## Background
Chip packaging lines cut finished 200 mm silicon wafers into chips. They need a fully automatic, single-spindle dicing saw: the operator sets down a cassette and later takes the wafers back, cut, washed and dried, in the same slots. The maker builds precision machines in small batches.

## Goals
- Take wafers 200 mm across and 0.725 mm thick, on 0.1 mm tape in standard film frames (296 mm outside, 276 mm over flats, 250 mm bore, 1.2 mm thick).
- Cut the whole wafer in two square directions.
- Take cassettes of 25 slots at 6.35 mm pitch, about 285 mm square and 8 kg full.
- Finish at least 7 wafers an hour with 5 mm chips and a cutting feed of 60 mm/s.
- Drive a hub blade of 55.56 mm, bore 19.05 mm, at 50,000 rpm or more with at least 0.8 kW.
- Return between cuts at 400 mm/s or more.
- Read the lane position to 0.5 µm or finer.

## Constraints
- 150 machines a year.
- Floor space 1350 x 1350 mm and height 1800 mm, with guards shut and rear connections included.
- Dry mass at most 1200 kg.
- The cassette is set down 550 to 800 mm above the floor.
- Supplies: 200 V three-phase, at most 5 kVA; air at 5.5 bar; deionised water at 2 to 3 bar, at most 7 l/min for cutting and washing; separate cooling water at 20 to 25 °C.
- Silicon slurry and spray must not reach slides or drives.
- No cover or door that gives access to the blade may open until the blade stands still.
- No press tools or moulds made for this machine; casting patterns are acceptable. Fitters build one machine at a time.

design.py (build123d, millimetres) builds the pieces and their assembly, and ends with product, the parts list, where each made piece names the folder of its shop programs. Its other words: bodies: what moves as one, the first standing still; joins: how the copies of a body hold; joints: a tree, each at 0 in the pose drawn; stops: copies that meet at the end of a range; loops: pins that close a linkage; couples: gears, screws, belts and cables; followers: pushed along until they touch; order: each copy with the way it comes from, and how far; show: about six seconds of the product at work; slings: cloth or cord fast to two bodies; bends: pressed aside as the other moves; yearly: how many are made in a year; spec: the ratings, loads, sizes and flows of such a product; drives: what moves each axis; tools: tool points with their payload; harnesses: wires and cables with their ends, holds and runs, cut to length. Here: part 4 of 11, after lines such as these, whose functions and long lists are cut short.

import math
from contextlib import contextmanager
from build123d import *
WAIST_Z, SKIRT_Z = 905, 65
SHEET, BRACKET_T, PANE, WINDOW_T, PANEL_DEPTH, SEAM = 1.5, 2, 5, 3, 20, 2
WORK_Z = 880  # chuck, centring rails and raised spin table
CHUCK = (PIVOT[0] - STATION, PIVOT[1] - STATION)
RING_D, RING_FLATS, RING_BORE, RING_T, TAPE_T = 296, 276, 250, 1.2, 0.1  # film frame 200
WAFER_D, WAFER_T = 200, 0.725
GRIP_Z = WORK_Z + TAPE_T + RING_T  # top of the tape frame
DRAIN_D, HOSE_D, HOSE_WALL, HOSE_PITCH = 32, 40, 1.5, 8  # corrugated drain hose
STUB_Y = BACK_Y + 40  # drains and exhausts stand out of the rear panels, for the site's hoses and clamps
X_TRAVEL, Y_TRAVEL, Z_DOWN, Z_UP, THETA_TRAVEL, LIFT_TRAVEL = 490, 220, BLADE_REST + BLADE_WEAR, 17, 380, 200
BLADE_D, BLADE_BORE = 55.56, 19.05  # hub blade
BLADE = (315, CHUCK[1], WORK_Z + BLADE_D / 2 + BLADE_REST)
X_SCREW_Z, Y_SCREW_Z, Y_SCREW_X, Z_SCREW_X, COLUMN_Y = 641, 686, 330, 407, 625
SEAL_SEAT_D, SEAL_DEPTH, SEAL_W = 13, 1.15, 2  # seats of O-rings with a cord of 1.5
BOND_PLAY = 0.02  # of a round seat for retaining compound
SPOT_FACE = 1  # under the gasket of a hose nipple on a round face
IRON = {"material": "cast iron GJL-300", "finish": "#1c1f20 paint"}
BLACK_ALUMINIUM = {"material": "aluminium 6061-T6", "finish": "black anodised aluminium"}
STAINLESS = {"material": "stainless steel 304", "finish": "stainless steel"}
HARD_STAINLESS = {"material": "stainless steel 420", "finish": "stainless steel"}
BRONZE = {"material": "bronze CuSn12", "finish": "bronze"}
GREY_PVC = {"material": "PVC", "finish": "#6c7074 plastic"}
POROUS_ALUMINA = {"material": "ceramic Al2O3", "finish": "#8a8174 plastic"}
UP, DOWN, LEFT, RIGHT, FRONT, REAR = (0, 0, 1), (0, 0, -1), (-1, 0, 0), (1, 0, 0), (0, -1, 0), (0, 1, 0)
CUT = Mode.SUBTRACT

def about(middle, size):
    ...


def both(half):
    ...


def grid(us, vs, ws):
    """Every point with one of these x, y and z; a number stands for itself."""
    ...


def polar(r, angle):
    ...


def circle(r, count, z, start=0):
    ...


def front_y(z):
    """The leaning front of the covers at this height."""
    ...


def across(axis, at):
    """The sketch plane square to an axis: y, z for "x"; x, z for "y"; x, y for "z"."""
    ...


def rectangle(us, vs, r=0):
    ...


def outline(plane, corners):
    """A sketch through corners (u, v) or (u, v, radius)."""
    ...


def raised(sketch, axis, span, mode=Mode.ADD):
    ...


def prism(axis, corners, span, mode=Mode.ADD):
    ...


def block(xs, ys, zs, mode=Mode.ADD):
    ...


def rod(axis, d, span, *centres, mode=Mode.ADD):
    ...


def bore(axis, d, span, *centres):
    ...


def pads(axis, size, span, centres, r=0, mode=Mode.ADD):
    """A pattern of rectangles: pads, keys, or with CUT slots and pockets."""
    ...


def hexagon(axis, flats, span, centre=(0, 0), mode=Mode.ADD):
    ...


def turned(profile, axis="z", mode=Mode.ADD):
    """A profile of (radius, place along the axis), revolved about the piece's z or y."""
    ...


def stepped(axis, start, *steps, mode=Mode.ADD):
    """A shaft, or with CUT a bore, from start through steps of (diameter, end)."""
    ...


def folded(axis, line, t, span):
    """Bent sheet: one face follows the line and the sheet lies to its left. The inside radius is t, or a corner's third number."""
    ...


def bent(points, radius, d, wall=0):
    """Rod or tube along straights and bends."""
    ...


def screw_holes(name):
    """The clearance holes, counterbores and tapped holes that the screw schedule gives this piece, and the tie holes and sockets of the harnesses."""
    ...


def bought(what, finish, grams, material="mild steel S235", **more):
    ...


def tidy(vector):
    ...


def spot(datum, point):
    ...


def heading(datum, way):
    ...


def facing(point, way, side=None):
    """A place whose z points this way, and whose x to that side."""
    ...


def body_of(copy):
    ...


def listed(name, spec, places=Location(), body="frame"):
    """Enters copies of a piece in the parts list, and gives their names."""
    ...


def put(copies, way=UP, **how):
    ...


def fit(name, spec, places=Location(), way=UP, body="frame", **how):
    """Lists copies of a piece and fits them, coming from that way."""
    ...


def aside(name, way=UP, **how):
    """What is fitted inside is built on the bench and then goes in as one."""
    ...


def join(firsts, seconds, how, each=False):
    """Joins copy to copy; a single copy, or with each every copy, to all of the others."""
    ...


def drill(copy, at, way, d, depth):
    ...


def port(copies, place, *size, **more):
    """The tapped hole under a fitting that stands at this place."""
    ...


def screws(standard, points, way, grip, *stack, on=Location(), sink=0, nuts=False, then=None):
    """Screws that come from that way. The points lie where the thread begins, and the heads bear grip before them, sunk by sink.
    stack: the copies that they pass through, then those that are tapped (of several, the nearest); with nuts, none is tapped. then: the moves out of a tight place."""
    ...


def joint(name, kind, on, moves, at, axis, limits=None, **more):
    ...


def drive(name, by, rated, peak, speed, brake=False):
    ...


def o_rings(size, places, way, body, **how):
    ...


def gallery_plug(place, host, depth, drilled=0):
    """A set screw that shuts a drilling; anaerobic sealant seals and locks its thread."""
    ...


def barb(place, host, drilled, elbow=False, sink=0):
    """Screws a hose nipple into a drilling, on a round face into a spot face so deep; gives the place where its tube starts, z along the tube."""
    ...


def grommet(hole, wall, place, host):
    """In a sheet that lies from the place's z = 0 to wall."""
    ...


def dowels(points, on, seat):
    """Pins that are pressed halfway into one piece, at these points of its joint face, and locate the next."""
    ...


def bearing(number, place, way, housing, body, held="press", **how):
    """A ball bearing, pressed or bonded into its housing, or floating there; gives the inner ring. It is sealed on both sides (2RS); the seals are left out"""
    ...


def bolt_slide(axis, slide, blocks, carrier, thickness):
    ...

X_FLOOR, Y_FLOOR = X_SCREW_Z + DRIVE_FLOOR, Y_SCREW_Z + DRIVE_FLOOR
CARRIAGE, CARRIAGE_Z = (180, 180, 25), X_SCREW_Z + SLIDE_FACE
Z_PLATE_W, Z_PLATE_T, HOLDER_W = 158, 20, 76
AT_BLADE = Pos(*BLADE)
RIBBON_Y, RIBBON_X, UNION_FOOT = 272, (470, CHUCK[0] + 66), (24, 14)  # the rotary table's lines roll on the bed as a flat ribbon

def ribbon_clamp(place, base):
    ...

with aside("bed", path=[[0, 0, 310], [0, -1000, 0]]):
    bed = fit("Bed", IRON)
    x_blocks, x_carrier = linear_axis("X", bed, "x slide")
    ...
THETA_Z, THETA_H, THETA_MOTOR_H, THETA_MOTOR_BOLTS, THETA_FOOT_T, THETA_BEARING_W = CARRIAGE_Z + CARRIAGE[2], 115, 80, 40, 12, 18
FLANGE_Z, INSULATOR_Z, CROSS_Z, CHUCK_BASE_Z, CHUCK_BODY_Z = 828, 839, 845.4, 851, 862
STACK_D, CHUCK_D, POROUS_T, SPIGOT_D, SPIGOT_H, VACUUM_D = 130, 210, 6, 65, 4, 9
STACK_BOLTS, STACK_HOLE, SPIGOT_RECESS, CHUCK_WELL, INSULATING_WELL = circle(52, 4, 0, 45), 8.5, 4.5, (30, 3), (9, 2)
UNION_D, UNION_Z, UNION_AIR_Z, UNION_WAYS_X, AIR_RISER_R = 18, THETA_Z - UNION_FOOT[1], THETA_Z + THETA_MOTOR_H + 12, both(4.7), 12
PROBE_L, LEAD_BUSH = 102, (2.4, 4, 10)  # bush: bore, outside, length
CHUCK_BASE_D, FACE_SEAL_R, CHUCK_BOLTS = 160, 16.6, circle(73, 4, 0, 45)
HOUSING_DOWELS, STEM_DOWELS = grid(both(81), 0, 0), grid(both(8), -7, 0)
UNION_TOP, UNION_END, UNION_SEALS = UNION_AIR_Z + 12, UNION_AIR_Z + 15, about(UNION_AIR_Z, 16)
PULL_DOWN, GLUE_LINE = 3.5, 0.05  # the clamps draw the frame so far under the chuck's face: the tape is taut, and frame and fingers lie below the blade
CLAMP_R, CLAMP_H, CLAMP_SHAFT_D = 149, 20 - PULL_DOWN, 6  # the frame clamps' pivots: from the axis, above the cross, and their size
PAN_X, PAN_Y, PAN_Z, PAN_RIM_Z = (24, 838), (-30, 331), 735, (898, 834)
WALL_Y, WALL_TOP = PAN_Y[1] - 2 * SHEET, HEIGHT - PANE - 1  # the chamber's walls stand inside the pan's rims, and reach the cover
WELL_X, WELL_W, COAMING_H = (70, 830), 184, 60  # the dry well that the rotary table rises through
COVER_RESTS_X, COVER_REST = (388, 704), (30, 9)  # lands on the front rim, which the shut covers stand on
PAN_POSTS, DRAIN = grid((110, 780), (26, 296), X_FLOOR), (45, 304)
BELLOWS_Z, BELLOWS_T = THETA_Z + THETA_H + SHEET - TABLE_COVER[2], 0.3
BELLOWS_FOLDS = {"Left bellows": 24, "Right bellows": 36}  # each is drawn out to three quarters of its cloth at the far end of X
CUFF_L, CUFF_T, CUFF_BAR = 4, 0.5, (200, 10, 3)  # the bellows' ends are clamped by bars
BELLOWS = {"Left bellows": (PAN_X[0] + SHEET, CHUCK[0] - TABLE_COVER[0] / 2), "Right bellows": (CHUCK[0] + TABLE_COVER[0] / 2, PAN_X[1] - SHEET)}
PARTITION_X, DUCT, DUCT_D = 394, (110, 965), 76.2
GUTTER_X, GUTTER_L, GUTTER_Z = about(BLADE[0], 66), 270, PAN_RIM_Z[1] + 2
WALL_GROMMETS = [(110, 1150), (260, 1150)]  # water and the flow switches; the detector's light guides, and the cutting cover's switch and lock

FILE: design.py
def make_porous_plate():
    with BuildPart() as plate:
        rod("z", WAFER_D - 0.1, (0, POROUS_T))
    return plate.part


def make_clamp_actuator():
    """About its pivot; x points away from the chuck."""
    with BuildPart() as case:
        prism("y", [(-25, -CLAMP_H), (9, -CLAMP_H), (9, 9, 8), (-25, 9)], both(15))
        bore("y", 6.06, (-10, 15))
        rod("y", 3, (-21, -15), (-18, -6))  # hose nipple
        screw_holes("Clamp actuator")
    return case.part


def make_clamp_shaft():
    with BuildPart() as shaft:
        stepped("y", -10, (CLAMP_SHAFT_D, 15.5), (CLAMP_SHAFT_D - 0.02, 23.5))
        block(both(3), (15.5, 23.5), (-4, -2.5), CUT)
    return shaft.part


def make_clamp_finger():
    under = GRIP_Z - PULL_DOWN - CHUCK_BASE_Z - CLAMP_H
    with BuildPart() as finger:
        block(both(7), (15.5, 23.5), (-7, under))
        prism("z", [(-19, -10, 3), (-4, -10, 3), (-4, 15.5, 3.5), (7, 15.5), (7, 23.5), (-19, 23.5, 3)], (under, under + 1.5))
        bore("y", CLAMP_SHAFT_D, (15.5, 23.5))
        screw_holes("Clamp finger")
    return finger.part


def make_dicing_tape():
    """As it is stretched over the chuck's rim."""
    sole = [(0, 0), (CHUCK_D / 2, 0), (RING_BORE / 2, -PULL_DOWN), (RING_FLATS / 2 - 3, -PULL_DOWN)]
    with BuildPart() as tape:
        turned(sole + [(r, z + TAPE_T) for r, z in sole[::-1]])
    return tape.part


def make_tape_frame():
    edge = RING_FLATS / 2
    with BuildPart() as ring:
        with BuildSketch():
            Circle(RING_D / 2)
            Rectangle(RING_FLATS, RING_FLATS, mode=Mode.INTERSECT)
            Circle(RING_BORE / 2, mode=CUT)
        extrude(amount=RING_T)
        prism("z", [(-60.4, edge), (-60.4, edge - 14), (-84, edge)], (0, RING_T), CUT)
        prism("z", [(56, edge), (63.5, edge - 14), (71, edge)], (0, RING_T), CUT)
    return ring.part


def make_wafer():
    with BuildPart() as wafer:
        rod("z", WAFER_D, (0, WAFER_T))
        prism("z", [(0, 1 - WAFER_D / 2), (-2, -1 - WAFER_D / 2), (2, -1 - WAFER_D / 2)], (0, WAFER_T), CUT)
    return wafer.part


def make_pan_post():
    with BuildPart() as post:
        turned(rectangle((5, 10), (0, PAN_Z - X_FLOOR)))
    return post.part


def make_water_pan():
    land = COVER_Z - 0.5 - PAN_Z
    with BuildPart() as pan:
        folded("x", [(PAN_Y[0], PAN_RIM_Z[0] - PAN_Z), (PAN_Y[0], 0), (PAN_Y[1], 0), (PAN_Y[1], PAN_RIM_Z[1] - PAN_Z)], SHEET, (PAN_X[0] + SHEET, PAN_X[1] - SHEET))
        prism("z", rectangle((WELL_X[0] + 4, WELL_X[1] - 4), about(CHUCK[1], WELL_W - 6), 5), (0, SHEET), CUT)
        for x in COVER_RESTS_X:
            folded("x", [(PAN_Y[0] + COVER_REST[1], land), (PAN_Y[0], land), (PAN_Y[0], PAN_RIM_Z[0] - PAN_Z)], SHEET, about(x, COVER_REST[0]))
        bore("z", DRAIN_D - 3, (0, SHEET), DRAIN)
        screw_holes("Water pan")
    return pan.part


def make_pan_end(name, height):
    with BuildPart() as end:
        prism("x", [(PAN_Y[0], height), (PAN_Y[0], 0, 3), (PAN_Y[1], 0, 3), (PAN_Y[1], height)], (0, SHEET))
        if name == "Pan left end":  # it rises to the cover, for the blade throws its water here; the flow meters stand in its notch
            notch = KNOB_Z - 22
            upper = [(PAN_Y[1], WALL_TOP), (34, WALL_TOP), (34, notch), *front_edge(5, notch), (-24, COVER_Z + 20)]
            prism("x", [(-24, height), (PAN_Y[1], height), *[(y, z - PAN_Z) for y, z in upper]], (0, SHEET))
        screw_holes(name)
    return end.part


def make_coaming():
    """One long and one short side of the well's rim; the bellows slide on it."""
    half = (WELL_X[1] - WELL_X[0]) / 2
    with BuildPart() as rim:
        folded("z", [(-half, -WELL_W / 2), (half, -WELL_W / 2), (half, WELL_W / 2 - SHEET)], SHEET, (0, COAMING_H))
    return rim.part


def make_drain_spout():
    with BuildPart() as spout:
        turned(rectangle((DRAIN_D / 2 - 1.5, DRAIN_D / 2), (-45, 0)))
    return spout.part


def pleated(length, folds, inset, ends):
    half = WELL_W / 2 + 2
    pleats = [(CUFF_L + (length - 2 * CUFF_L) * k / (2 * folds), (4 if k % 2 else 14) - inset) for k in range(2 * folds + 1)]
    pleats = [(ends, 14 - inset), *pleats, (length - ends, 14 - inset)]
    with BuildPart() as body:
        prism("x", [(-30, ends), *[(h, z) for z, h in pleats], (-30, length - ends)], both(half + 15))
        prism("y", [(half + h, z) for z, h in pleats] + [(-half - h, z) for z, h in pleats[::-1]], (-30, 15), Mode.INTERSECT)
    return body.part


def make_bellows(name):
    length, folds = BELLOWS[name][1] - BELLOWS[name][0], BELLOWS_FOLDS[name]
    step = (length - 2 * CUFF_L) / (2 * folds)
    outside, inside = pleated(length, folds, 0, 0), pleated(length, folds, BELLOWS_T * math.hypot(step, 10) / step, CUFF_T)
    with BuildPart() as bellows:
        add(outside)
        add(inside, mode=CUT)
        block(both(WELL_W / 2 + 1), (-30, 1), (0, length), CUT)
        for span in ((CUFF_T, CUFF_L - BELLOWS_T), (length - CUFF_L + BELLOWS_T, length - CUFF_T)):
            block(both(CUFF_BAR[0] / 2 + 1), (0, 13.5), span, CUT)
        screw_holes(name)
    return bellows.part


def make_bellows_bar():
    with BuildPart() as bar:
        block(both(CUFF_BAR[0] / 2), both(CUFF_BAR[1] / 2), (0, CUFF_BAR[2]))
        screw_holes("Bellows bar")
    return bar.part


def at_cuff(x, way):
    """The place of the bar inside a bellows' end; the bellows runs that way from x."""
    return facing((x + CUFF_T * way[0], CHUCK[1], BELLOWS_Z + 7), way, REAR)


def clamp_cuff(place, wall, bellows, bars, **how):
    screws("ISO7380 M3x6", grid(both(70), 0, 0), DOWN, SHEET + CUFF_T, wall, bellows, bars, on=place, **how)


def make_chamber_wall():
    """Back and right side of the cutting chamber; the chuck passes under the side, the spindle through the back."""
    top = WALL_TOP
    with BuildPart() as wall:
        folded("z", [(PARTITION_X, -20), (PARTITION_X, WALL_Y + SHEET), (PAN_X[0] + SHEET, WALL_Y + SHEET)], SHEET, (PAN_RIM_Z[1] - 22, top))
        block((PARTITION_X - 5, PARTITION_X), (-20, WALL_Y + SHEET), (PAN_Z, WORK_Z + 18), CUT)
        prism("x", [(-21, WAIST_Z), (front_y(top - 20) + 14, top - 20), (34, top), (-21, top)], (PARTITION_X - 5, PARTITION_X), CUT)
        prism("y", rectangle(about(BLADE[0], 76), (BLADE[2] - Z_DOWN - 32, BLADE[2] + Z_UP + 33.5), 6), (WALL_Y, WALL_Y + SHEET), CUT)
        block((GUTTER_X[0] + 5, GUTTER_X[1] - 5), (WALL_Y, WALL_Y + SHEET), (GUTTER_Z + SHEET, GUTTER_Z + 7), CUT)
        bore("y", DUCT_D - 3, (WALL_Y, WALL_Y + SHEET), DUCT)
        block(about(RIBS_X["Cutting cover"][0], PANE + 3), (WALL_Y, WALL_Y + SHEET), (top - RIB_H - 1, top), CUT)
        screw_holes("Chamber wall")
    return wall.part


def make_spindle_gutter():
    """Leads what drips off the spindle back into the pan."""
    with BuildPart() as gutter:
        folded("y", [(GUTTER_X[0], 12), (GUTTER_X[0], 0), (GUTTER_X[1], 0), (GUTTER_X[1], 12)], SHEET, (0, GUTTER_L - 3.5))
        folded("x", [(0, 0), (GUTTER_L, 0), (GUTTER_L, 12)], SHEET, (GUTTER_X[0] + 3.5, GUTTER_X[1] - 3.5))  # its corners are welded shut, but drawn open
    return gutter.part


def make_duct_spigot():
    with BuildPart() as spigot:
        turned(rectangle((DUCT_D / 2 - 1.5, DUCT_D / 2), (0, 40)))
    return spigot.part


def make_mist_duct():
    with BuildPart() as duct:
        turned(rectangle((DUCT_D / 2 + 0.1, DUCT_D / 2 + 2.9), (0, STUB_Y - WALL_Y - SHEET - 5)))
    return duct.part


def at_chuck(z, turn=0):
    return Pos(*CHUCK, z) * Rot(0, 0, turn)


THETA_MOTOR = "direct-drive servo motor 200 V 6 N m, 106 x 80, hollow shaft, with encoder"
with aside("carriage"):
    x_carriage = fit("X carriage", IRON, at_chuck(CARRIAGE_Z), body="x slide")
    dowels(STEM_DOWELS, at_chuck(UNION_Z), x_carriage)
    dowels(HOUSING_DOWELS, at_chuck(THETA_Z), x_carriage)
    with aside("rotary union"):
        union_stem = fit("Union stem", BRONZE, at_chuck(UNION_Z), body="x slide")
        UNION_PORTS = [barb(at_chuck(UNION_Z) * facing((x, UNION_FOOT[0] / 2, UNION_FOOT[1] / 2), REAR), union_stem, UNION_FOOT[0] / 2 + 2.5) for x in both(6)]  # vacuum, air
        gallery_plug(at_chuck(UNION_TOP) * Pos(UNION_WAYS_X[1], 0, 0), union_stem, 4.5)
        for z in UNION_SEALS:
            o_rings("15.5x1.5", at_chuck(z), UP, "x slide", travel=25)
        probe = fit("Contact probe", bought("sprung contact probe 2 N in an insulating sleeve 3.25", "#b5a488 plastic", 3, "PEEK"), at_chuck(UNION_TOP), body="x slide", travel=PROBE_L + 5)
        lead_bush = fit("Lead bush", bought("insulating bush 2.4 x 4 x 10", "white plastic", 0.1, "PA6"), at_chuck(UNION_Z) * facing((0, UNION_FOOT[0] / 2, UNION_FOOT[1] / 2), FRONT), REAR, "x slide")
        join(probe + lead_bush, union_stem, "glue")
    screws("ISO4762 M4x16", [(0, -7, 0)], DOWN, 6, x_carriage, union_stem, on=at_chuck(UNION_Z), sink=5)
    theta_motor = listed("Theta motor", bought(THETA_MOTOR, "#1b1c1e paint", 3000), at_chuck(THETA_Z), "x slide")
    theta_rotor = listed("Theta rotor", bought(THETA_MOTOR, "steel", 600), at_chuck(THETA_Z), "chuck")
    put(theta_motor + theta_rotor, travel=160)
    screws("ISO4762 M6x25", circle(THETA_MOTOR_BOLTS, 4, 0, 45), DOWN, 16, x_carriage, theta_motor, on=at_chuck(THETA_Z), sink=9)
bolt_slide("X", x_carriage, x_blocks, x_carrier, CARRIAGE[2])
ribbon_clamp(Pos(RIBBON_X[1], RIBBON_Y, THETA_Z), x_carriage)
theta_spindle = fit("Theta spindle", STAINLESS, at_chuck(THETA_Z + THETA_MOTOR_H), body="chuck")
screws("ISO4762 M5x40", circle(23, 4, THETA_MOTOR_H), UP, 34, theta_spindle, theta_rotor, on=at_chuck(THETA_Z), sink=14)
theta_housing = fit("Theta housing", BLACK_ALUMINIUM, at_chuck(THETA_Z), body="x slide", travel=140)
screws("ISO4762 M6x25", circle(81, 4, 0, 45), UP, 12, theta_housing, x_carriage, on=at_chuck(THETA_Z))
join(bearing(6012, at_chuck(THETA_Z + THETA_H - THETA_BEARING_W), UP, theta_housing, "chuck"), theta_spindle, "press")

fit("Pan post", STAINLESS, [Pos(*p) for p in PAN_POSTS])
with aside("water pan", path=[[0, 0, 160], [0, -500, 0]]):
    pan = fit("Water pan", STAINLESS, Pos(0, 0, PAN_Z))
    coamings = [fit("Coaming", STAINLESS, Pos(sum(WELL_X) / 2, CHUCK[1], PAN_Z + SHEET) * Rot(0, 0, turn))[0] for turn in (0, 180)]
    join(coamings, pan, "weld")
    join(coamings[1:], coamings[:1], "weld")
    pan_ends = fit("Pan left end", STAINLESS, Pos(PAN_X[0], 0, PAN_Z), LEFT) + fit("Pan right end", STAINLESS, Pos(PAN_X[1] - SHEET, 0, PAN_Z), RIGHT)
    pan_spout = fit("Drain spout", STAINLESS, Pos(*DRAIN, PAN_Z), DOWN)
    join(pan_ends + pan_spout, pan, "weld")
fit("Sealing washer", bought("bonded sealing washer M8, stainless with EPDM", "stainless steel", 1, "stainless steel 304"), [Pos(x, y, PAN_Z + SHEET) for x, y, _ in PAN_POSTS])
screws("ISO4762 M8x140", PAN_POSTS, UP, PAN_Z + SHEET + 1 - X_FLOOR, pan, bed)
left_span, right_span = BELLOWS.values()
CUFFS = {"Left bellows": (at_cuff(left_span[1], LEFT), at_cuff(left_span[0], RIGHT)), "Right bellows": (at_cuff(right_span[0], RIGHT), at_cuff(right_span[1], LEFT))}  # at the table, at the pan
with aside("way covers"):
    table_cover = fit("Table cover", STAINLESS, at_chuck(THETA_Z + THETA_H + SHEET) * Rot(180, 0, 0), body="x slide")
    cuff_bars = []
    for name, span in BELLOWS.items():
        with aside(name.lower(), heading(CUFFS[name][0], UP)):
            fit(name, bought("pleated way cover of coated fabric, 216 x 44", "black rubber", 80, "fabric"), facing((span[0], CHUCK[1], BELLOWS_Z), RIGHT, REAR), body="x slide")
            for place, body in zip(CUFFS[name], ("x slide", "frame")):
                cuff_bars += fit("Bellows bar", STAINLESS, place, DOWN, body)
        clamp_cuff(CUFFS[name][0], table_cover, [name + "-1"], cuff_bars)
screws("ISO7380 M4x10", circle(55, 3, THETA_H, 30), UP, SHEET, table_cover, theta_housing, on=at_chuck(THETA_Z))
for name, end in zip(BELLOWS, pan_ends):
    clamp_cuff(CUFFS[name][1], [end], [name + "-1"], cuff_bars, then=[(0, 0, 500)])
o_rings("10x1.5", at_chuck(FLANGE_Z - SEAL_DEPTH / 2), UP, "chuck")
with aside("theta flange"):
    theta_flange = fit("Theta flange", STAINLESS, at_chuck(FLANGE_Z), body="chuck")
    o_rings("32x1.5", at_chuck(FLANGE_Z + SEAL_DEPTH / 2), DOWN, "chuck")
    join(fit("V-ring", bought("V-ring seal for a shaft of 70", "black rubber", 9, "rubber FKM"), at_chuck(THETA_Z + THETA_H + SHEET), DOWN, "chuck"), theta_flange, "press")
    CLAMP_PORTS = [barb(at_chuck(FLANGE_Z + 5.5, turn) * facing((STACK_D / 2, 0, 0), RIGHT), theta_flange, STACK_D / 2 - AIR_RISER_R + 3, sink=SPOT_FACE) for turn in range(0, 360, 90)]
screws("ISO4762 M5x16", circle(24, 4, 0, 45), UP, 5.5, theta_flange, theta_spindle, on=at_chuck(FLANGE_Z), sink=5.5)
o_rings("10x1.5", at_chuck(INSULATOR_Z - SEAL_DEPTH / 2), UP, "chuck")
fit("Insulator", {"material": "ceramic Al2O3", "finish": "#ece8dc plastic"}, at_chuck(INSULATOR_Z), body="chuck")
o_rings("10x1.5", at_chuck(CROSS_Z - SEAL_DEPTH / 2), UP, "chuck")
CLAMP_ACTUATOR = "rotary air actuator size 10, 100 degrees, opened at 5 bar, shut by its spring with 0.15 N m"  # the frame stops it 10 degrees early
CLAMP_PLACES = [at_chuck(CHUCK_BASE_Z + CLAMP_H, turn) * Pos(CLAMP_R, 0, 0) for turn in range(0, 360, 90)]
clamp_shafts = []
with aside("frame clamps"):
    clamp_cross = fit("Clamp cross", STAINLESS, at_chuck(CROSS_Z), body="chuck")
    for number, place in enumerate(CLAMP_PLACES, 1):
        name = f"clamp {number}"
        case = listed("Clamp actuator", bought(CLAMP_ACTUATOR, "aluminium", 70, "aluminium 6061-T6"), place, "chuck")
        clamp_shafts += listed("Clamp shaft", bought(CLAMP_ACTUATOR, "stainless steel", 7, "stainless steel 304"), place, name)
        drive(name, put(case + clamp_shafts[-1:]), 0.15, 0.15, 450)
        screws("ISO4762 M4x16", grid((-18, 1), 0, -CLAMP_H), DOWN, 6, clamp_cross, case, on=place)
        joint(name, "hinge", "chuck", name, spot(place, (0, 5, 0)), heading(place, REAR), (0, 90))
o_rings("10x1.5", at_chuck(CHUCK_BASE_Z + SEAL_DEPTH / 2), UP, "chuck")
chuck_base = fit("Chuck base", STAINLESS, at_chuck(CHUCK_BASE_Z), body="chuck")
fit("Insulating bush", {"material": "PEEK", "finish": "#b5a488 plastic"}, [at_chuck(CHUCK_BODY_Z - 7.5) * Pos(*p) for p in STACK_BOLTS], body="chuck")
screws("ISO4762 M5x25", STACK_BOLTS, UP, CHUCK_BODY_Z - 5.5 - INSULATOR_Z, theta_flange, on=at_chuck(INSULATOR_Z))
o_rings("32x1.5", at_chuck(CHUCK_BODY_Z - SPIGOT_H - SEAL_DEPTH / 2), UP, "chuck")
with aside("chuck table"):
    chuck_body = fit("Chuck body", HARD_STAINLESS, at_chuck(CHUCK_BODY_Z), body="chuck")
    porous_plate = fit("Porous plate", POROUS_ALUMINA, at_chuck(WORK_Z - POROUS_T), body="chuck")
    join(porous_plate, chuck_body, "glue")
for point in CHUCK_BOLTS:
    screws("ISO4762 M4x16", [point], DOWN, CHUCK_BODY_Z - CHUCK_BASE_Z, chuck_base, chuck_body, on=at_chuck(CHUCK_BODY_Z), then=[tidy(point), (0, 0, 500)])
with aside("workpiece"):
    tape = fit("Dicing tape", bought("dicing tape 0.1", "#4f86c6 plastic", 7, "PVC", prop=True), at_chuck(WORK_Z), body="chuck")
    work = fit("Tape frame", bought("film frame 200", "stainless steel", 160, "stainless steel 420", prop=True), at_chuck(WORK_Z + TAPE_T - PULL_DOWN), body="chuck")
    work += fit("Wafer", bought("silicon wafer 200", "chrome", 53, "crystal silicon", prop=True), at_chuck(WORK_Z + TAPE_T), body="chuck")
    join(work, tape, "glue")
join(tape, porous_plate, "rests")  # vacuum holds it down
for shaft, place in zip(clamp_shafts, CLAMP_PLACES):
    finger = fit("Clamp finger", STAINLESS, place, heading(place, REAR), body_of(shaft), travel=40)
    port(finger, place * facing((0, 19.5, -7), DOWN), 3, 4.5, drilled=5)
    fit("Set screw M3x4", {"bought": "ISO4026 M3x4", **STAINLESS}, place * facing((0, 19.5, -6.5), DOWN), DOWN, body_of(shaft), path=[(0, 0, -6), heading(place, (0, 12, 0)), (0, 0, 300)])  # bears on the shaft's flat
joint("theta axis", "hinge", "x slide", "chuck", (*CHUCK, THETA_Z + THETA_H - 9), UP, both(THETA_TRAVEL / 2))
drive("theta axis", theta_motor + theta_rotor, 6, 18, 180)

with aside("chamber wall", path=[[0, 0, 25], [0, -260, 0], [0, 0, 500]]):
    chamber_wall = fit("Chamber wall", STAINLESS)
    duct_spigot = fit("Duct spigot", STAINLESS, facing((DUCT[0], WALL_Y + SHEET, DUCT[1]), REAR), REAR)
    join(duct_spigot + fit("Spindle gutter", STAINLESS, Pos(0, WALL_Y + SHEET, GUTTER_Z), REAR), chamber_wall, "weld")
    for x, z in WALL_GROMMETS:
        grommet(32, SHEET, facing((x, WALL_Y, z), REAR), chamber_wall)
screws("ISO7380 M4x10", grid((80, 220, 360), PAN_Y[1], PAN_RIM_Z[1] - 11), FRONT, 2 * SHEET, chamber_wall, pan, nuts=True)
join(chamber_wall, pan_ends[:1], "glue")  # a bead of silicone seals the corner
join(fit("Mist duct", GREY_PVC, facing((DUCT[0], WALL_Y + SHEET + 5, DUCT[1]), REAR), REAR, travel=700), duct_spigot, "glue")


# ================================================================ air spindle, blade guard and microscope
# Their origin is the middle of the blade; y runs back along the spindle.
SPINDLE_D, SPINDLE_FLAT, HOUSING_BORE, BUSH_D, JOURNAL_D, AIR_GAP = 58, 23, 38, 41, 22, 0.02
NOSE_Y, NECK_Y, SPINDLE_END_Y, SPINDLE_BLOCK = 22, 332, COLUMN_Y - Z_PLATE_W / 2 - BLADE[1], (72, 26)
NECK_GROOVE = (0.5, (354, 356))  # depth, span
THRUST_Y, THRUST_T, THRUST_D, ROOT_R = 48, 8, 34, 0.5
BUSHES = {"Front bush": (NOSE_Y, THRUST_Y), "Main bush": (THRUST_Y + THRUST_T + 2 * AIR_GAP, 116), "Rear bush": (186, 246)}  # the motor lies between the last two
STATOR_Y, STATOR_D, STATOR_BORE, WINDING_HEAD = (128, 174), BUSH_D, 22.5, 7
SLOTS, SLOT_R, TOOTH_W, MAGNET_D = 6, (12.3, 16.8), 4.5, (14.5, 18.6, 21.5)  # magnet: bore, outside, over its sleeve
TAIL_D, SLEEVE_GRIP, BUSH_PLAY, STACK_NIP = 14, 0.025, 0.01, 0.1  # rear journal; the front bush stands proud of the housing by the nip, so that the nose cap clamps it
UNDERCUT = (0.4, 3.6, 6)  # in the housing's bore, at each cross drilling: depth, width of floor and of mouth
PORT_Y, BOLT_R, GALLERY_R, GALLERY_D, COOLING_D = SPINDLE_END_Y - SPINDLE_BLOCK[1] / 2, 24.5, 24, 4.2, 3.3
TAIL_Y, BUSH_HOLES_R, LEAD_ANGLE, LEAD_D = BUSHES["Rear bush"][1] - 0.5, 12.5, 60, 6  # the shaft's end; the motor's leads pass through the rear bush
BRUSH_PLATE, BRUSHES_Z, KEY_SLOT = (38, 8), both(3.5), (3, 1.2)
VENT_ROOM, VENT_D, VENT_R, VENT_ANGLES = (21, 3), 4, 11.5, (120, 240, 300)  # in the brush plate
BRUSH_OUT, BRUSH_L, STEM_D, STEM_TIP, STEM_BORE, STEM_HEAD = 1.5, 14, 18, (16, 14), 12, (24, 12)  # tip and head: diameter, length
HOLDER_END_Y = SPINDLE_END_Y + Z_PLATE_W
STEM_THREAD = (20, 1.5, HOLDER_END_Y - 12, HOLDER_END_Y - 3)
SOCKET_D, SOCKET_L, SOCKET_Z = 12, 14, 4  # the motor's connector on the block's right side
AIR_ANGLE, EXHAUST_ANGLE, WATER_ANGLES, COOLING_ANGLES = -20, 200, (68, 112), (165, 225, 315)
JACKETS_Y = {"Main bush": 86, "Rear bush": 216}
GALLERIES = {AIR_ANGLE: (35, 65, 107, 195, 237), EXHAUST_ANGLE: (52, 119, 262),  # angle: where cross drillings lead inward
             **{angle: (y,) for angle, y in zip(WATER_ANGLES, JACKETS_Y.values())}, **dict.fromkeys(COOLING_ANGLES, tuple(JACKETS_Y.values()))}
WATER_WAYS = [polar(GALLERY_R, angle) for angle in WATER_ANGLES]
UNDERCUTS_Y = sorted({y for stations in GALLERIES.values() for y in stations if not BUSHES["Main bush"][1] < y < STATOR_Y[0]})
ORIFICE_ANGLES, ORIFICE_D, FEED_D, ROW_Y, ORIFICE_L, THRUST_R = range(30, 360, 60), 0.5, 3, 6.5, 2, 14.5
JACKET_SEALS, END_SEAL, AIR_GROOVE = both(13), 2.5, (4.5, 13)  # O-rings from a jacket's middle and from a bush's end; the air's groove from that end
TAPER, NOSE_THREAD, MOUNT_THREAD = ((4, -2), (5, 10)), (6, 0.75, -9, -3.5), (16, 1, -10, -6)  # 1 in 6; both threads are left-handed
MOUNT_D, MOUNT_WELL_D, BLADE_SEAT_L, BLADE_PLAY = 34, 11.5, 4.5, 0.01
FLINGER_D, FLINGER_Y, DRIP_GROOVE, DRIP_GROOVE_R, SLEEVE_LIP = 20, 11, ((7, 12), (13, 15)), 0.75, 4  # groove: radii, span
LAMINATION, TURNS, SPINDLE_AMPS, ROTOR_SEAT_END = 0.2, 48, 3.5, STATOR_Y[1] + SLEEVE_LIP + 1
GUARD_X, GUARD_Y, GUARD_Z, GUARD_PIVOT = (-42, 40), (-9, 7, 16), (-12, 42), (6, 33)
NOZZLE, GUIDE_POSTS, DRIVE_PIN, GUARD_SWING = (45, 7, -20.5), ((22, -3), (22, 11)), (-13, 40.5), 80
NOZZLE_L, NOZZLE_R, NOZZLE_FLAT, JETS_X, JET_D, ARM_X = 72, 7, 4, range(-58, -29, 7), 0.8, (GUARD_X[1] + 0.1, GUARD_X[1] + 9.9)
HANDLE_Z, HANDLE_PATH, LATCH_Z, CATCH_Y, LIGHT_GUIDES, DETECTOR_T = 20, [(0, 8, 0), (0, -12, 0), (0, -12, -24), (0, -26, -24)], (-11.5, 1), 9, ((0, -5.5), (0, 4.5)), 12
GUIDE_POST_D, DRIVE_PIN_D, PIVOT_EYE, FRICTION_SEAT, LATCH_T = 4, 3, 6.05, (10, 1.05), 0.5
NOZZLE_D, NOZZLE_WALL, NOZZLE_TOP, HANDLE_D, HANDLE_R = 3, 0.5, GUARD_Z[0] + 8, 5, 8
SHOWER_X, SHOWER_FEED_Z, SPRAY_Y, SPRAY_L, SPRAY_JETS = 35, 20, 11, 36, range(-26, -10, 5)  # both stand on the side where the blade enters the wafer
SHOWER_PATH = [(0, 0, NOZZLE_TOP), (0, 0, -18.5), (-11, 0, -21.5)]
SHUTTER, SHUTTER_GUIDE = (96, 3, 128), (16, 6, 160)
SCOPE_X, SCOPE_Z, SCOPE_ARM_Z = 110, (30, 130), (47, 87)
BLOWER, BLOWER_Z, LENS_JET_Z = (16, 19), SCOPE_Z[0] + 10, 4  # the air nozzle beside the objective
BLOWER_PATH = [(0, 0, SCOPE_Z[0] + 6), (0, 0, -6), (-7, 0, -15)]
SPLASH_X, SPLASH_Z, SPLASH_FOOT_Y = 461, (PAN_RIM_Z[1] - 14, 1140), (350, 400)  # the splash wall's side stands between the column and the swing hand's path
SHELF_X, SHELF_L, SHELF_RISE = (PARTITION_X, BLADE[0] + SCOPE_X + 22), 78, 4  # its shelf lies under the microscope's arm, and falls toward the pan


def round_spindle(angles, y, r=BOLT_R):
    return [(polar(r, a)[0], y, polar(r, a)[1]) for a in angles]


def make_spindle_housing():
    """Galleries in its wall carry bearing air, exhaust and water. The water goes forward to the main bush's jacket, back all round the stator to the rear bush's, and out;
    it cools top and underside alike, so that the housing stays straight. The cross drillings open into ramped undercuts, which the bushes' O-rings pass without touching an edge."""
    r, nose, (depth, floor, mouth) = BUSH_D / 2, NOSE_Y + STACK_NIP, UNDERCUT
    with BuildPart() as housing:
        rod("y", SPINDLE_D, (nose, NECK_Y))
        stepped("y", nose, (BUSH_D, BUSHES["Main bush"][1]), (HOUSING_BORE, STATOR_Y[0]), (STATOR_D, NECK_Y), mode=CUT)
        for end, inward in ((nose, 1), (NECK_Y, -1)):  # lead-ins
            turned([(0, end), (r + depth, end), (r, end + inward), (0, end + inward)], "y", CUT)
        for y in UNDERCUTS_Y:
            turned([(r, y - mouth / 2), (r + depth, y - floor / 2), (r + depth, y + floor / 2), (r, y + mouth / 2)], "y", CUT)
        block(both(SPINDLE_D), (NOSE_Y, 300), (-SPINDLE_D, -SPINDLE_FLAT), CUT)  # clears the wafer
        for angle, stations in GALLERIES.items():
            bore("y", COOLING_D if angle in COOLING_ANGLES else GALLERY_D, (min(stations) - 2.5, NECK_Y), tidy(polar(GALLERY_R, angle)))
        screw_holes("Spindle housing")
    return housing.part


def bush_bore(name):
    return TAIL_D if name == "Rear bush" else JOURNAL_D


def bush_seals(name):
    """Where its O-rings lie along the spindle, in pairs; the jacket's come first."""
    start, end = BUSHES[name]
    return [JACKETS_Y[name] + y for y in JACKET_SEALS if name in JACKETS_Y] + [start + END_SEAL, end - END_SEAL]


def make_air_bush(name):
    """Air from the ring grooves reaches the journal through two rows of orifices, and the thrust face through a third. Water circles the main and the rear bush."""
    (start, end), inside, r = BUSHES[name], bush_bore(name) / 2, BUSH_D / 2
    length, (near, far) = end - start, AIR_GROOVE
    grooves = [(r - 1.5, (near, length - near))]
    if name in JACKETS_Y:
        grooves = [(r - 1.5, (near, far)), (r - 1.5, (length - far, length - near)), (r - 3, about(JACKETS_Y[name] - start, 16))]
    grooves += [(r - 1.2, about(y - start, SEAL_W)) for y in bush_seals(name)]
    point = inside + ORIFICE_L  # the feed drill's point centres the orifice
    with BuildPart() as feed:
        turned([(0, inside - 1), (ORIFICE_D / 2, inside - 1), (ORIFICE_D / 2, point - 0.3 * (FEED_D - ORIFICE_D)), (FEED_D / 2, point), (FEED_D / 2, r), (0, r)])
    with BuildPart() as bush:
        turned(rectangle((inside, r - BUSH_PLAY / 2), (0, length)), "y")
        chamfer(bush.edges().filter_by(GeomType.CIRCLE), 0.4)
        for floor, span in grooves:
            turned(rectangle((floor, BUSH_D), span), "y", CUT)
        with Locations(*[facing((0, row, 0), way) for row in (ROW_Y, length - ROW_Y) for way in round_spindle(ORIFICE_ANGLES, 0, 1)]):
            add(feed.part, mode=CUT)
        if name == "Rear bush":
            bore("y", LEAD_D, (0, length), polar(BUSH_HOLES_R, LEAD_ANGLE))
        screw_holes(name)
    return bush.part


def air_bush(name, way, thrust_face=None, **how):
    """Bore and outside are ground in one holding. It slides into the honed housing on its O-rings, which seal air and water, and can be pushed out again."""
    with aside(name.lower(), way, **how):
        bush = fit(name, BRONZE, on_spindle(BUSHES[name][0]), body="z slide")
        for y, side in zip(bush_seals(name), (FRONT, REAR) * 2):
            o_rings("38.5x1.5", on_spindle(y) * facing((0, 0, 0), REAR), side, "z slide", travel=25)
    for point in round_spindle(ORIFICE_ANGLES, thrust_face, THRUST_R) if thrust_face else ():
        drill(bush[0], spot(AT_BLADE, point), REAR if thrust_face == BUSHES[name][0] else FRONT, ORIFICE_D, ROW_Y - FEED_D / 2 + 0.2)
    return bush


def make_thrust_spacer():
    """Its length sets both thrust gaps; their air leaves through its holes."""
    length = THRUST_T + 2 * AIR_GAP
    with BuildPart() as spacer:
        turned(rectangle((THRUST_D / 2 + 0.5, BUSH_D / 2 - 0.02), (0, length)), "y")
        turned(rectangle((BUSH_D / 2 - 1, BUSH_D), about(length / 2, 4)), "y", CUT)
        bore("x", 2.5, both(BUSH_D), (length / 2, 0))
        bore("z", 2.5, both(BUSH_D), (0, length / 2))
    return spacer.part


def make_spindle_shaft():
    """Borne on both sides of the motor, so that its first critical speed lies above 60000 rpm. The magnet passes clear over the rear journal to its seat."""
    journal, tail, (d, pitch, tip, root) = JOURNAL_D - 2 * AIR_GAP, TAIL_D - 2 * AIR_GAP, NOSE_THREAD
    with BuildPart() as shaft:
        turned([(0, tip), (d / 2 - 0.5, tip), (d / 2, tip + 0.5), (d / 2, root), (d / 2 - 0.6, root), (d / 2 - 0.6, TAPER[0][1]), *TAPER,
                (TAPER[1][0], FLINGER_Y, ROOT_R), (FLINGER_D / 2, FLINGER_Y), (FLINGER_D / 2, NOSE_Y), (0, NOSE_Y)], "y")
        turned(rectangle(*DRIP_GROOVE, DRIP_GROOVE_R), "y", CUT)  # between flinger and labyrinth
        stepped("y", NOSE_Y, (journal, THRUST_Y + AIR_GAP), (THRUST_D, THRUST_Y + AIR_GAP + THRUST_T), (journal, STATOR_Y[0]),  # front journal, thrust disc, main journal
                (MAGNET_D[0] - BOND_PLAY, ROTOR_SEAT_END), (tail, TAIL_Y))  # magnet's seat, rear journal
        rims = shaft.edges().filter_by(GeomType.CIRCLE)
        chamfer([e for e in rims for size, y in ((journal, NOSE_Y), (journal, STATOR_Y[0]), (tail, TAIL_Y)) if math.dist((e.radius, e.arc_center.Y), (size / 2, y)) < 0.01], 0.3)
        fillet([e for e in shaft.edges().filter_by(GeomType.CIRCLE) if abs(e.radius - journal / 2) < 0.01 and THRUST_Y < e.arc_center.Y < THRUST_Y + 2 * THRUST_T], ROOT_R)
    return shaft.part


def make_rotor_magnet():
    with BuildPart() as magnet:
        turned(rectangle((MAGNET_D[0] / 2, MAGNET_D[1] / 2), (0, STATOR_Y[1] - STATOR_Y[0])), "y")
        chamfer(magnet.edges().filter_by(GeomType.CIRCLE), 0.4)
    return magnet.part


def make_rotor_sleeve():
    """At 280 C it drops over the magnet with 0.02 of play; cold, it squeezes it by 75 MPa, against 27 MPa of tension at 60000 rpm.
    It passes through stator and main bush, so the rotor is balanced whole, on the thrust disc's rim and on this lip, and goes in as one."""
    length, seat, outside, eye = STATOR_Y[1] - STATOR_Y[0], (MAGNET_D[1] - SLEEVE_GRIP) / 2, MAGNET_D[2] / 2, MAGNET_D[0] / 2 + 0.25
    with BuildPart() as sleeve:
        turned([(seat, 1), (seat + 0.3, 0), (outside, 0), (outside, length + SLEEVE_LIP - 1), (outside - 0.4, length + SLEEVE_LIP), (eye, length + SLEEVE_LIP), (eye, length), (seat, length)], "y")
    return sleeve.part


def stator_slots(liner):
    """The slots between parallel teeth, less their liner."""
    with BuildSketch(across("y", 0)) as slots:
        Circle(SLOT_R[1] - liner)
        Circle(SLOT_R[0] + liner, mode=CUT)
        with PolarLocations(sum(SLOT_R) / 2, SLOTS):
            Rectangle(10, TOOTH_W + 2 * liner, mode=CUT)
        fillet(vertices(), 1 - liner)
    return slots.sketch


def make_spindle_stator():
    """Bonded laminations, for two poles at 1000 Hz."""
    span = (0, STATOR_Y[1] - STATOR_Y[0])
    with BuildPart() as stator:
        turned(rectangle((STATOR_BORE / 2, STATOR_D / 2 - 0.02), span), "y")
        raised(stator_slots(0), "y", span, CUT)
        with BuildSketch(across("y", 0)) as mouths:
            with PolarLocations(SLOT_R[0], SLOTS, 180 / SLOTS):
                Rectangle(3, 1.8)
        raised(mouths.sketch, "y", span, CUT)
    return stator.part


def make_stator_winding():
    """Three phases of full pitch in star: about 100 V a phase and 1.0 kW at 60000 rpm."""
    length = STATOR_Y[1] - STATOR_Y[0]
    with BuildPart() as winding:
        raised(Pos(0, -1, 0) * stator_slots(0.2), "y", (-1, length + 1))
        for span in ((-WINDING_HEAD - 0.5, -0.5), (length + 0.5, length + WINDING_HEAD + 0.5)):
            turned(rectangle((STATOR_BORE / 2 + 0.5, HOUSING_BORE / 2 - 1), span, 0.7), "y")
    return winding.part


def make_nose_cap():
    with BuildPart() as cap:
        rod("y", SPINDLE_D, (GUARD_Y[2], NOSE_Y))
        stepped("y", GUARD_Y[2], (20.6, 18), (24, 20), (20.6, NOSE_Y - 0.5), (24, NOSE_Y), mode=CUT)  # labyrinth, swept by the bearing air
        block(both(SPINDLE_D), (0, NOSE_Y), (-SPINDLE_D, -SPINDLE_FLAT), CUT)
        screw_holes("Nose cap")
    return cap.part


def make_spindle_block():
    size, length = SPINDLE_BLOCK
    with BuildPart() as end:
        block(both(size / 2), (SPINDLE_END_Y - length, SPINDLE_END_Y), both(size / 2))
        chamfer(end.edges().filter_by(Axis.Y), 6)
        stepped("y", NECK_Y - 3, (STATOR_D - 0.1, NECK_Y), (SPINDLE_D, SPINDLE_END_Y - length))
        turned(rectangle((SPINDLE_D / 2 - NECK_GROOVE[0], SPINDLE_D), NECK_GROOVE[1]), "y", CUT)
        bore("y", 28, (NECK_Y - 3, SPINDLE_END_Y))
        screw_holes("Spindle block")
    return end.part


def make_silencer():
    with BuildPart() as silencer:
        turned([(2.5, -7), (4, -7), (4, 4), (5, 4), (4, 17), (0, 17), (0, 14), (2.5, 14)])
        hexagon("z", 12, (0, 4))
        bore("z", 5, (-7, 14))
    return silencer.part


def make_motor_socket():
    """Pushed in without turning, and held by a set screw; it lies nearly flush, so that the block passes the chamber's wall."""
    with BuildPart() as socket:
        stepped("z", -SOCKET_L, (SOCKET_D - 0.1, 0), (15, 1.5))
        bore("z", 9, (-7, 1.5))
    return socket.part


def make_brush_plate():
    """Guides the brush stem's tip. The rear journal's air leaves by its recess and vents, and takes the brushes' dust to the exhaust."""
    (d, t), eye = BRUSH_PLATE, STEM_TIP[0] / 2 + 0.1
    with BuildPart() as plate:
        turned([(VENT_ROOM[0] / 2, 0), (d / 2, 0), (d / 2, t), (eye + 1, t), (eye, t - 1), (eye, VENT_ROOM[1]), (VENT_ROOM[0] / 2, VENT_ROOM[1])], "y")
        bore("y", LEAD_D, (0, t), polar(BUSH_HOLES_R, LEAD_ANGLE))
        bore("y", VENT_D, (0, t), *[polar(VENT_R, angle) for angle in VENT_ANGLES])
        screw_holes("Brush plate")
    return plate.part


def make_brush_stem():
    """Screwed in at the holder's rear, it carries both brushes, their leads and their socket; unplugged, it comes out with them by hand."""
    tip, (d, pitch, start, end), back = TAIL_Y + BRUSH_OUT, STEM_THREAD, HOLDER_END_Y + STEM_HEAD[1]
    with BuildPart() as stem:
        stepped("y", tip, (STEM_TIP[0], tip + STEM_TIP[1]), (STEM_D, start), (d, end), (STEM_D - 0.2, HOLDER_END_Y), (STEM_HEAD[0], back))
        ends = stem.edges().filter_by(GeomType.CIRCLE).sort_by(Axis.Y)
        chamfer([ends[0], ends[-1]], 0.8)
        bore("y", STEM_BORE, (TAIL_Y + BRUSH_L, back))
        screw_holes("Brush stem")
    return stem.part


def make_carbon_brush():
    """Its tip lies on z = 0."""
    with BuildPart() as brush:
        stepped("z", 0, (3, BRUSH_OUT), (5, BRUSH_L - 3), (2, BRUSH_L))
        pads("z", (1, 0.8), (BRUSH_OUT, BRUSH_OUT + 1), grid(both(2.2), 0, 0), mode=CUT)  # for the forked driver
    return brush.part


def make_brush_socket():
    """Drawn with its plug"""
    with BuildPart() as socket:
        stepped("z", -10, (STEM_BORE - 0.1, 0), (15, 3), (12, 24))
    return socket.part


def make_elbow(tube):
    """Push-in elbow: the thread points to -z, the tube leaves toward +y."""
    with BuildPart() as elbow:
        stepped("z", -7, (8, 0), (tube + 3, 17))
        hexagon("z", 12, (0, 5))
        with Locations((0, 0, 17)):
            Sphere(tube / 2 + 1.8)
        rod("y", tube + 3.2, (0, 12), (0, 17))
        rod("y", tube + 6, (10, 26), (0, 17))
        rod("y", tube + 2, (26, 27), (0, 17))
        rod("y", tube + 6, (27, 29), (0, 17))  # release ring
        bore("z", tube - 2.5, (-7, 18))
        bore("y", tube - 2, (-1, 14), (0, 17))
        bore("y", tube, (14, 29), (0, 17))
    return elbow.part


def make_blade_mount():
    (d, _, tip, root), seat, floor, well = MOUNT_THREAD, (BLADE_BORE - BLADE_PLAY) / 2, NOSE_THREAD[3], MOUNT_WELL_D / 2
    with BuildPart() as mount:
        turned([(well, tip), (d / 2 - 0.6, tip), (d / 2, tip + 0.6), (d / 2, root), (d / 2 - 0.7, root), (d / 2 - 0.7, -BLADE_SEAT_L),
                (seat - 0.3, -BLADE_SEAT_L), (seat, 0.3 - BLADE_SEAT_L), (seat, 0),  # hub blade, bore 19.05
                (MOUNT_D / 2, 0), (MOUNT_D / 2, 3), (9, 6), (9, TAPER[1][1]), *TAPER[::-1], (TAPER[0][0], floor), (well, floor)], "y")
        block(both(d), (tip, tip + KEY_SLOT[1]), both(KEY_SLOT[0] / 2), CUT)  # the blade tool's inner key holds the rotor here while either nut is turned
    return mount.part


def make_mount_nut():
    d, _, tip, root = NOSE_THREAD
    with BuildPart() as nut:
        turned(rectangle((d / 2, 5.5), (tip - 1, root)), "y")
        block(both(6), (tip - 1, tip), both(1), CUT)  # for the forked key
    return nut.part


def make_hub_blade():
    with BuildPart() as blade:
        turned([(BLADE_BORE / 2, 0), (BLADE_D / 2, 0), (BLADE_D / 2, -0.06), (26.8, -0.06), (26.8, -0.6), (15, -5), (BLADE_BORE / 2, -5)], "y")
    return blade.part


def make_blade_nut():
    with BuildPart() as nut:
        turned([(8, -10), (12.5, -10), (13.5, -9), (13.5, -5), (8, -5)], "y")
        bore("y", 2, (-10, -7), *circle(10.7, 4, 0, 45))  # for the pin spanner
    return nut.part


def make_guard_body():
    with BuildPart() as guard:
        prism("y", [(GUARD_X[0], GUARD_Z[0]), (GUARD_X[1], GUARD_Z[0]), (GUARD_X[1], GUARD_Z[1]), (GUARD_X[0] + 6, GUARD_Z[1]), (GUARD_X[0], GUARD_Z[1] - 6)], GUARD_Y[::2])
        bore("y", 62, GUARD_Y[:2])
        block((GUARD_X[0], 28), GUARD_Y[:2], (GUARD_Z[0], 6), CUT)
        prism("y", rectangle(both(12), (-30, 12), 11), GUARD_Y[1:], CUT)
        block((GUARD_X[1], ARM_X[1]), (0, GUARD_Y[2]), (GUARD_Z[0], 12))  # boss of the rear nozzle, and the arm's stop
        prism("x", rectangle((CATCH_Y, 30), (-30, LATCH_Z[1] + 1.5), 2), (ARM_X[1] - 2, ARM_X[1]), CUT)  # the latch spring drops in behind this edge
        prism("z", rectangle(both(8), (-14, GUARD_Y[1] + 1), 3.5), (20, GUARD_Z[1]), CUT)  # the detector looks in here
        bore("z", 3.1, (GUARD_Z[0], 8), NOZZLE)
        bore("z", 3.1, (GUARD_Z[0], SHOWER_FEED_Z + 1), *grid(SHOWER_X, (0, SPRAY_Y), 0))
        bore("z", GUIDE_POST_D, (GUARD_Z[1] - 12, GUARD_Z[1]), *GUIDE_POSTS)
        screw_holes("Guard body")
    return guard.part


def make_guard_arm():
    """Open, its tail stands on the guard's boss and its nozzle lies above the blade's rim."""
    with BuildPart() as arm:
        prism("x", [(-17, GUARD_Z[0]), (0, GUARD_Z[0]), (0, 25, 4.5), (14, 25), (27.7, 35.3), (26, 38), (12, 44), (-17, 44, 2)], ARM_X)
        bore("x", PIVOT_EYE, ARM_X, GUARD_PIVOT)
        bore("x", FRICTION_SEAT[0], (ARM_X[1] - FRICTION_SEAT[1], ARM_X[1]), GUARD_PIVOT)
        bore("x", DRIVE_PIN_D, ARM_X, DRIVE_PIN)
        bore("z", 3.1, (GUARD_Z[0], 10), (NOZZLE[0], -NOZZLE[1]))
        bore("y", HANDLE_D + 0.1, (-17, -9), (NOZZLE[0], HANDLE_Z))
        screw_holes("Guard arm")
    return arm.part


def make_latch_spring():
    """Its nose rides over the guard's boss and draws the arm shut."""
    x = ARM_X[1]
    with BuildPart() as leaf:
        folded("z", [(x + 0.6, CATCH_Y + 6.5), (x - 1.9, CATCH_Y + 2.6, 2), (x, CATCH_Y - 0.3, 2), (x, -17)], LATCH_T, LATCH_Z)
        screw_holes("Latch spring")
    return leaf.part


def make_shoulder_screw(length):
    with BuildPart() as screw:
        stepped("z", -9, (5, 0), (6, length), (10, length + 4.5))
        hexagon("z", 3, (length + 2, length + 4.5), mode=CUT)
    return screw.part


def make_shoulder_bolt(length):
    """A spanner reaches its hexagon from the front."""
    with BuildPart() as bolt:
        stepped("z", -9, (5, 0), (6, length))
        hexagon("z", 10, (length, length + 4))
    return bolt.part


def make_guard_handle():
    with BuildPart() as handle:
        bent(HANDLE_PATH, HANDLE_R, HANDLE_D)
    return handle.part


def make_jet_tube(length, jets, way):
    """It runs toward -x; its end is pressed shut, and a row of jets points that way."""
    z, shut = NOZZLE[2], NOZZLE_FLAT - length
    with BuildPart() as nozzle:
        bent([(0, 0, NOZZLE_TOP), (0, 0, z), (shut + 3.6, 0, z)], NOZZLE_R, NOZZLE_D, NOZZLE_WALL)
        sections = [outline(across("x", x), rectangle(both(w / 2), about(z, h), h / 2 - 0.05)) for x, w, h in ((shut + 3.6, 3.1, 3.1), (shut, 4.4, 1), (-length, 4.4, 1))]
        loft(sections, ruled=True)
        with Locations(*[facing((x, 0, z), way) for x in jets]):
            Cylinder(JET_D / 2, 2, align=(Align.CENTER, Align.CENTER, Align.MIN), mode=CUT)
    return nozzle.part


def make_blade_nozzle(side):
    """Cools the blade's face, which lies to that side."""
    return make_jet_tube(NOZZLE_L, JETS_X, (0, side, 0))


def make_spray_nozzle():
    """Floods the wafer beside the cut, so that no swarf settles on the chips."""
    return make_jet_tube(SPRAY_L, SPRAY_JETS, DOWN)


def make_shower_nozzle():
    """Lies in the blade's plane; its jet meets the diamond edge 2 over the wafer, and is carried into the kerf."""
    with BuildPart() as nozzle:
        bent(SHOWER_PATH, NOZZLE_R, NOZZLE_D, NOZZLE_WALL)
    return nozzle.part


def make_dowel(d, length):
    with BuildPart() as pin:
        rod("z", d, (0, length))
        chamfer(pin.edges().filter_by(GeomType.CIRCLE), 0.3)
    return pin.part


def make_breakage_detector():
    """Its two cheeks hold the light guides either side of the blade's rim."""
    under, top = GUARD_Z[1], GUARD_Z[1] + DETECTOR_T
    with BuildPart() as head:
        prism("z", rectangle((-12, 38), (-17, 16), 2), (under, top))
        pads("z", (12, 4), (24, under), LIGHT_GUIDES)
        bore("z", GUIDE_POST_D + 0.1, (under, top), *GUIDE_POSTS)
        bore("z", 2.2, (26, top), *LIGHT_GUIDES)
        bore("z", 4, (top - 8, top), *LIGHT_GUIDES)
        bore("y", 1.5, (-8, 8), (0, BLADE_D / 2 - 0.5))
    return head.part


def make_light_guide():
    with BuildPart() as guide:
        stepped("z", 26.2, (2.15, GUARD_Z[1] + DETECTOR_T - 8), (3.95, GUARD_Z[1] + DETECTOR_T + 4))
    return guide.part


def make_fibre_amplifier():
    with BuildPart() as amplifier:
        block(both(24), both(15), (0, 3))
        block(both(12), both(15), (3, 34))
        screw_holes("Fibre amplifier")
    return amplifier.part


def make_splash_shutter():
    """Hangs on the spindle, wipes it, and keeps the chamber wall's opening covered at every height."""
    w, t, h = SHUTTER
    with BuildPart() as shutter:
        prism("y", rectangle(both(w / 2), both(h / 2), 4), (-t, 0))
        with BuildSketch(across("y", -t)) as eye, Locations((0, -0.3)):
            Circle(SPINDLE_D / 2 + 0.3)
            with Locations((0, -SPINDLE_FLAT - 0.5)):
                Rectangle(SPINDLE_D, 10, align=(Align.CENTER, Align.MAX), mode=CUT)
        raised(eye.sketch, "y", (-t, 0), CUT)
    return shutter.part


def make_shutter_guide():
    """The shutter's edge runs in the rebate, whose flank is x = 0."""
    w, t, h = SHUTTER_GUIDE
    with BuildPart() as guide:
        block((-4, w - 4), (-t, 0), both(h / 2))
        block((-4, 0), (-SHUTTER[1] - 0.3, 0), both(h / 2), CUT)
        screw_holes("Shutter guide")
    return guide.part


def make_microscope_foot():
    with BuildPart() as foot:
        block((HOLDER_W / 2, SCOPE_X + 15), (SPINDLE_END_Y - 20, SPINDLE_END_Y), SCOPE_ARM_Z)
        screw_holes("Microscope foot")
    return foot.part


def make_microscope_arm():
    with BuildPart() as arm:
        block(both(15), (25, SPINDLE_END_Y - 20), SCOPE_ARM_Z)
        screw_holes("Microscope arm")
    return arm.part


def make_microscope_body():
    with BuildPart() as scope:
        prism("z", rectangle(both(22), both(25), 3), SCOPE_Z)
        bore("z", 12, SCOPE_Z)  # light path
        bore("z", NOZZLE_D + 0.1, (SCOPE_Z[0], BLOWER_Z + 1), BLOWER)
        screw_holes("Microscope body")
    return scope.part


def make_air_nozzle():
    """Blows the water off the wafer under the objective, which lies toward -x; a side jet sweeps the lens."""
    with BuildPart() as nozzle:
        bent(BLOWER_PATH, NOZZLE_R, NOZZLE_D, NOZZLE_WALL)
        bore("x", JET_D, (-NOZZLE_D, 0), (0, LENS_JET_Z))
    return nozzle.part


def make_objective():
    with BuildPart() as lens:
        turned([(0, 5), (10, 5), (10, 0), (13, 0), (13, -14), (21, -14), (21, -24), (12, -24), (8, -21), (0, -21)])
    return lens.part


def make_camera():
    with BuildPart() as camera:
        stepped("z", -4, (25.4, 0), (28, 8))
        prism("z", rectangle(both(14.5), both(14.5), 2), (8, 44))
        screw_holes("Camera")
    return camera.part


def make_arm_cover():
    """Keeps the spray off the camera's and the lamp's cables."""
    with BuildPart() as cover:
        folded("y", [(15 + SHEET, SCOPE_ARM_Z[0] - 25), (15 + SHEET, SCOPE_ARM_Z[1] + 22, 13), (-15 - SHEET, SCOPE_ARM_Z[1] + 22, 13), (-15 - SHEET, SCOPE_ARM_Z[0] - 25)],
               SHEET, (60, SPINDLE_END_Y - 45))  # its shoulders are rolled
        screw_holes("Arm cover")
    return cover.part
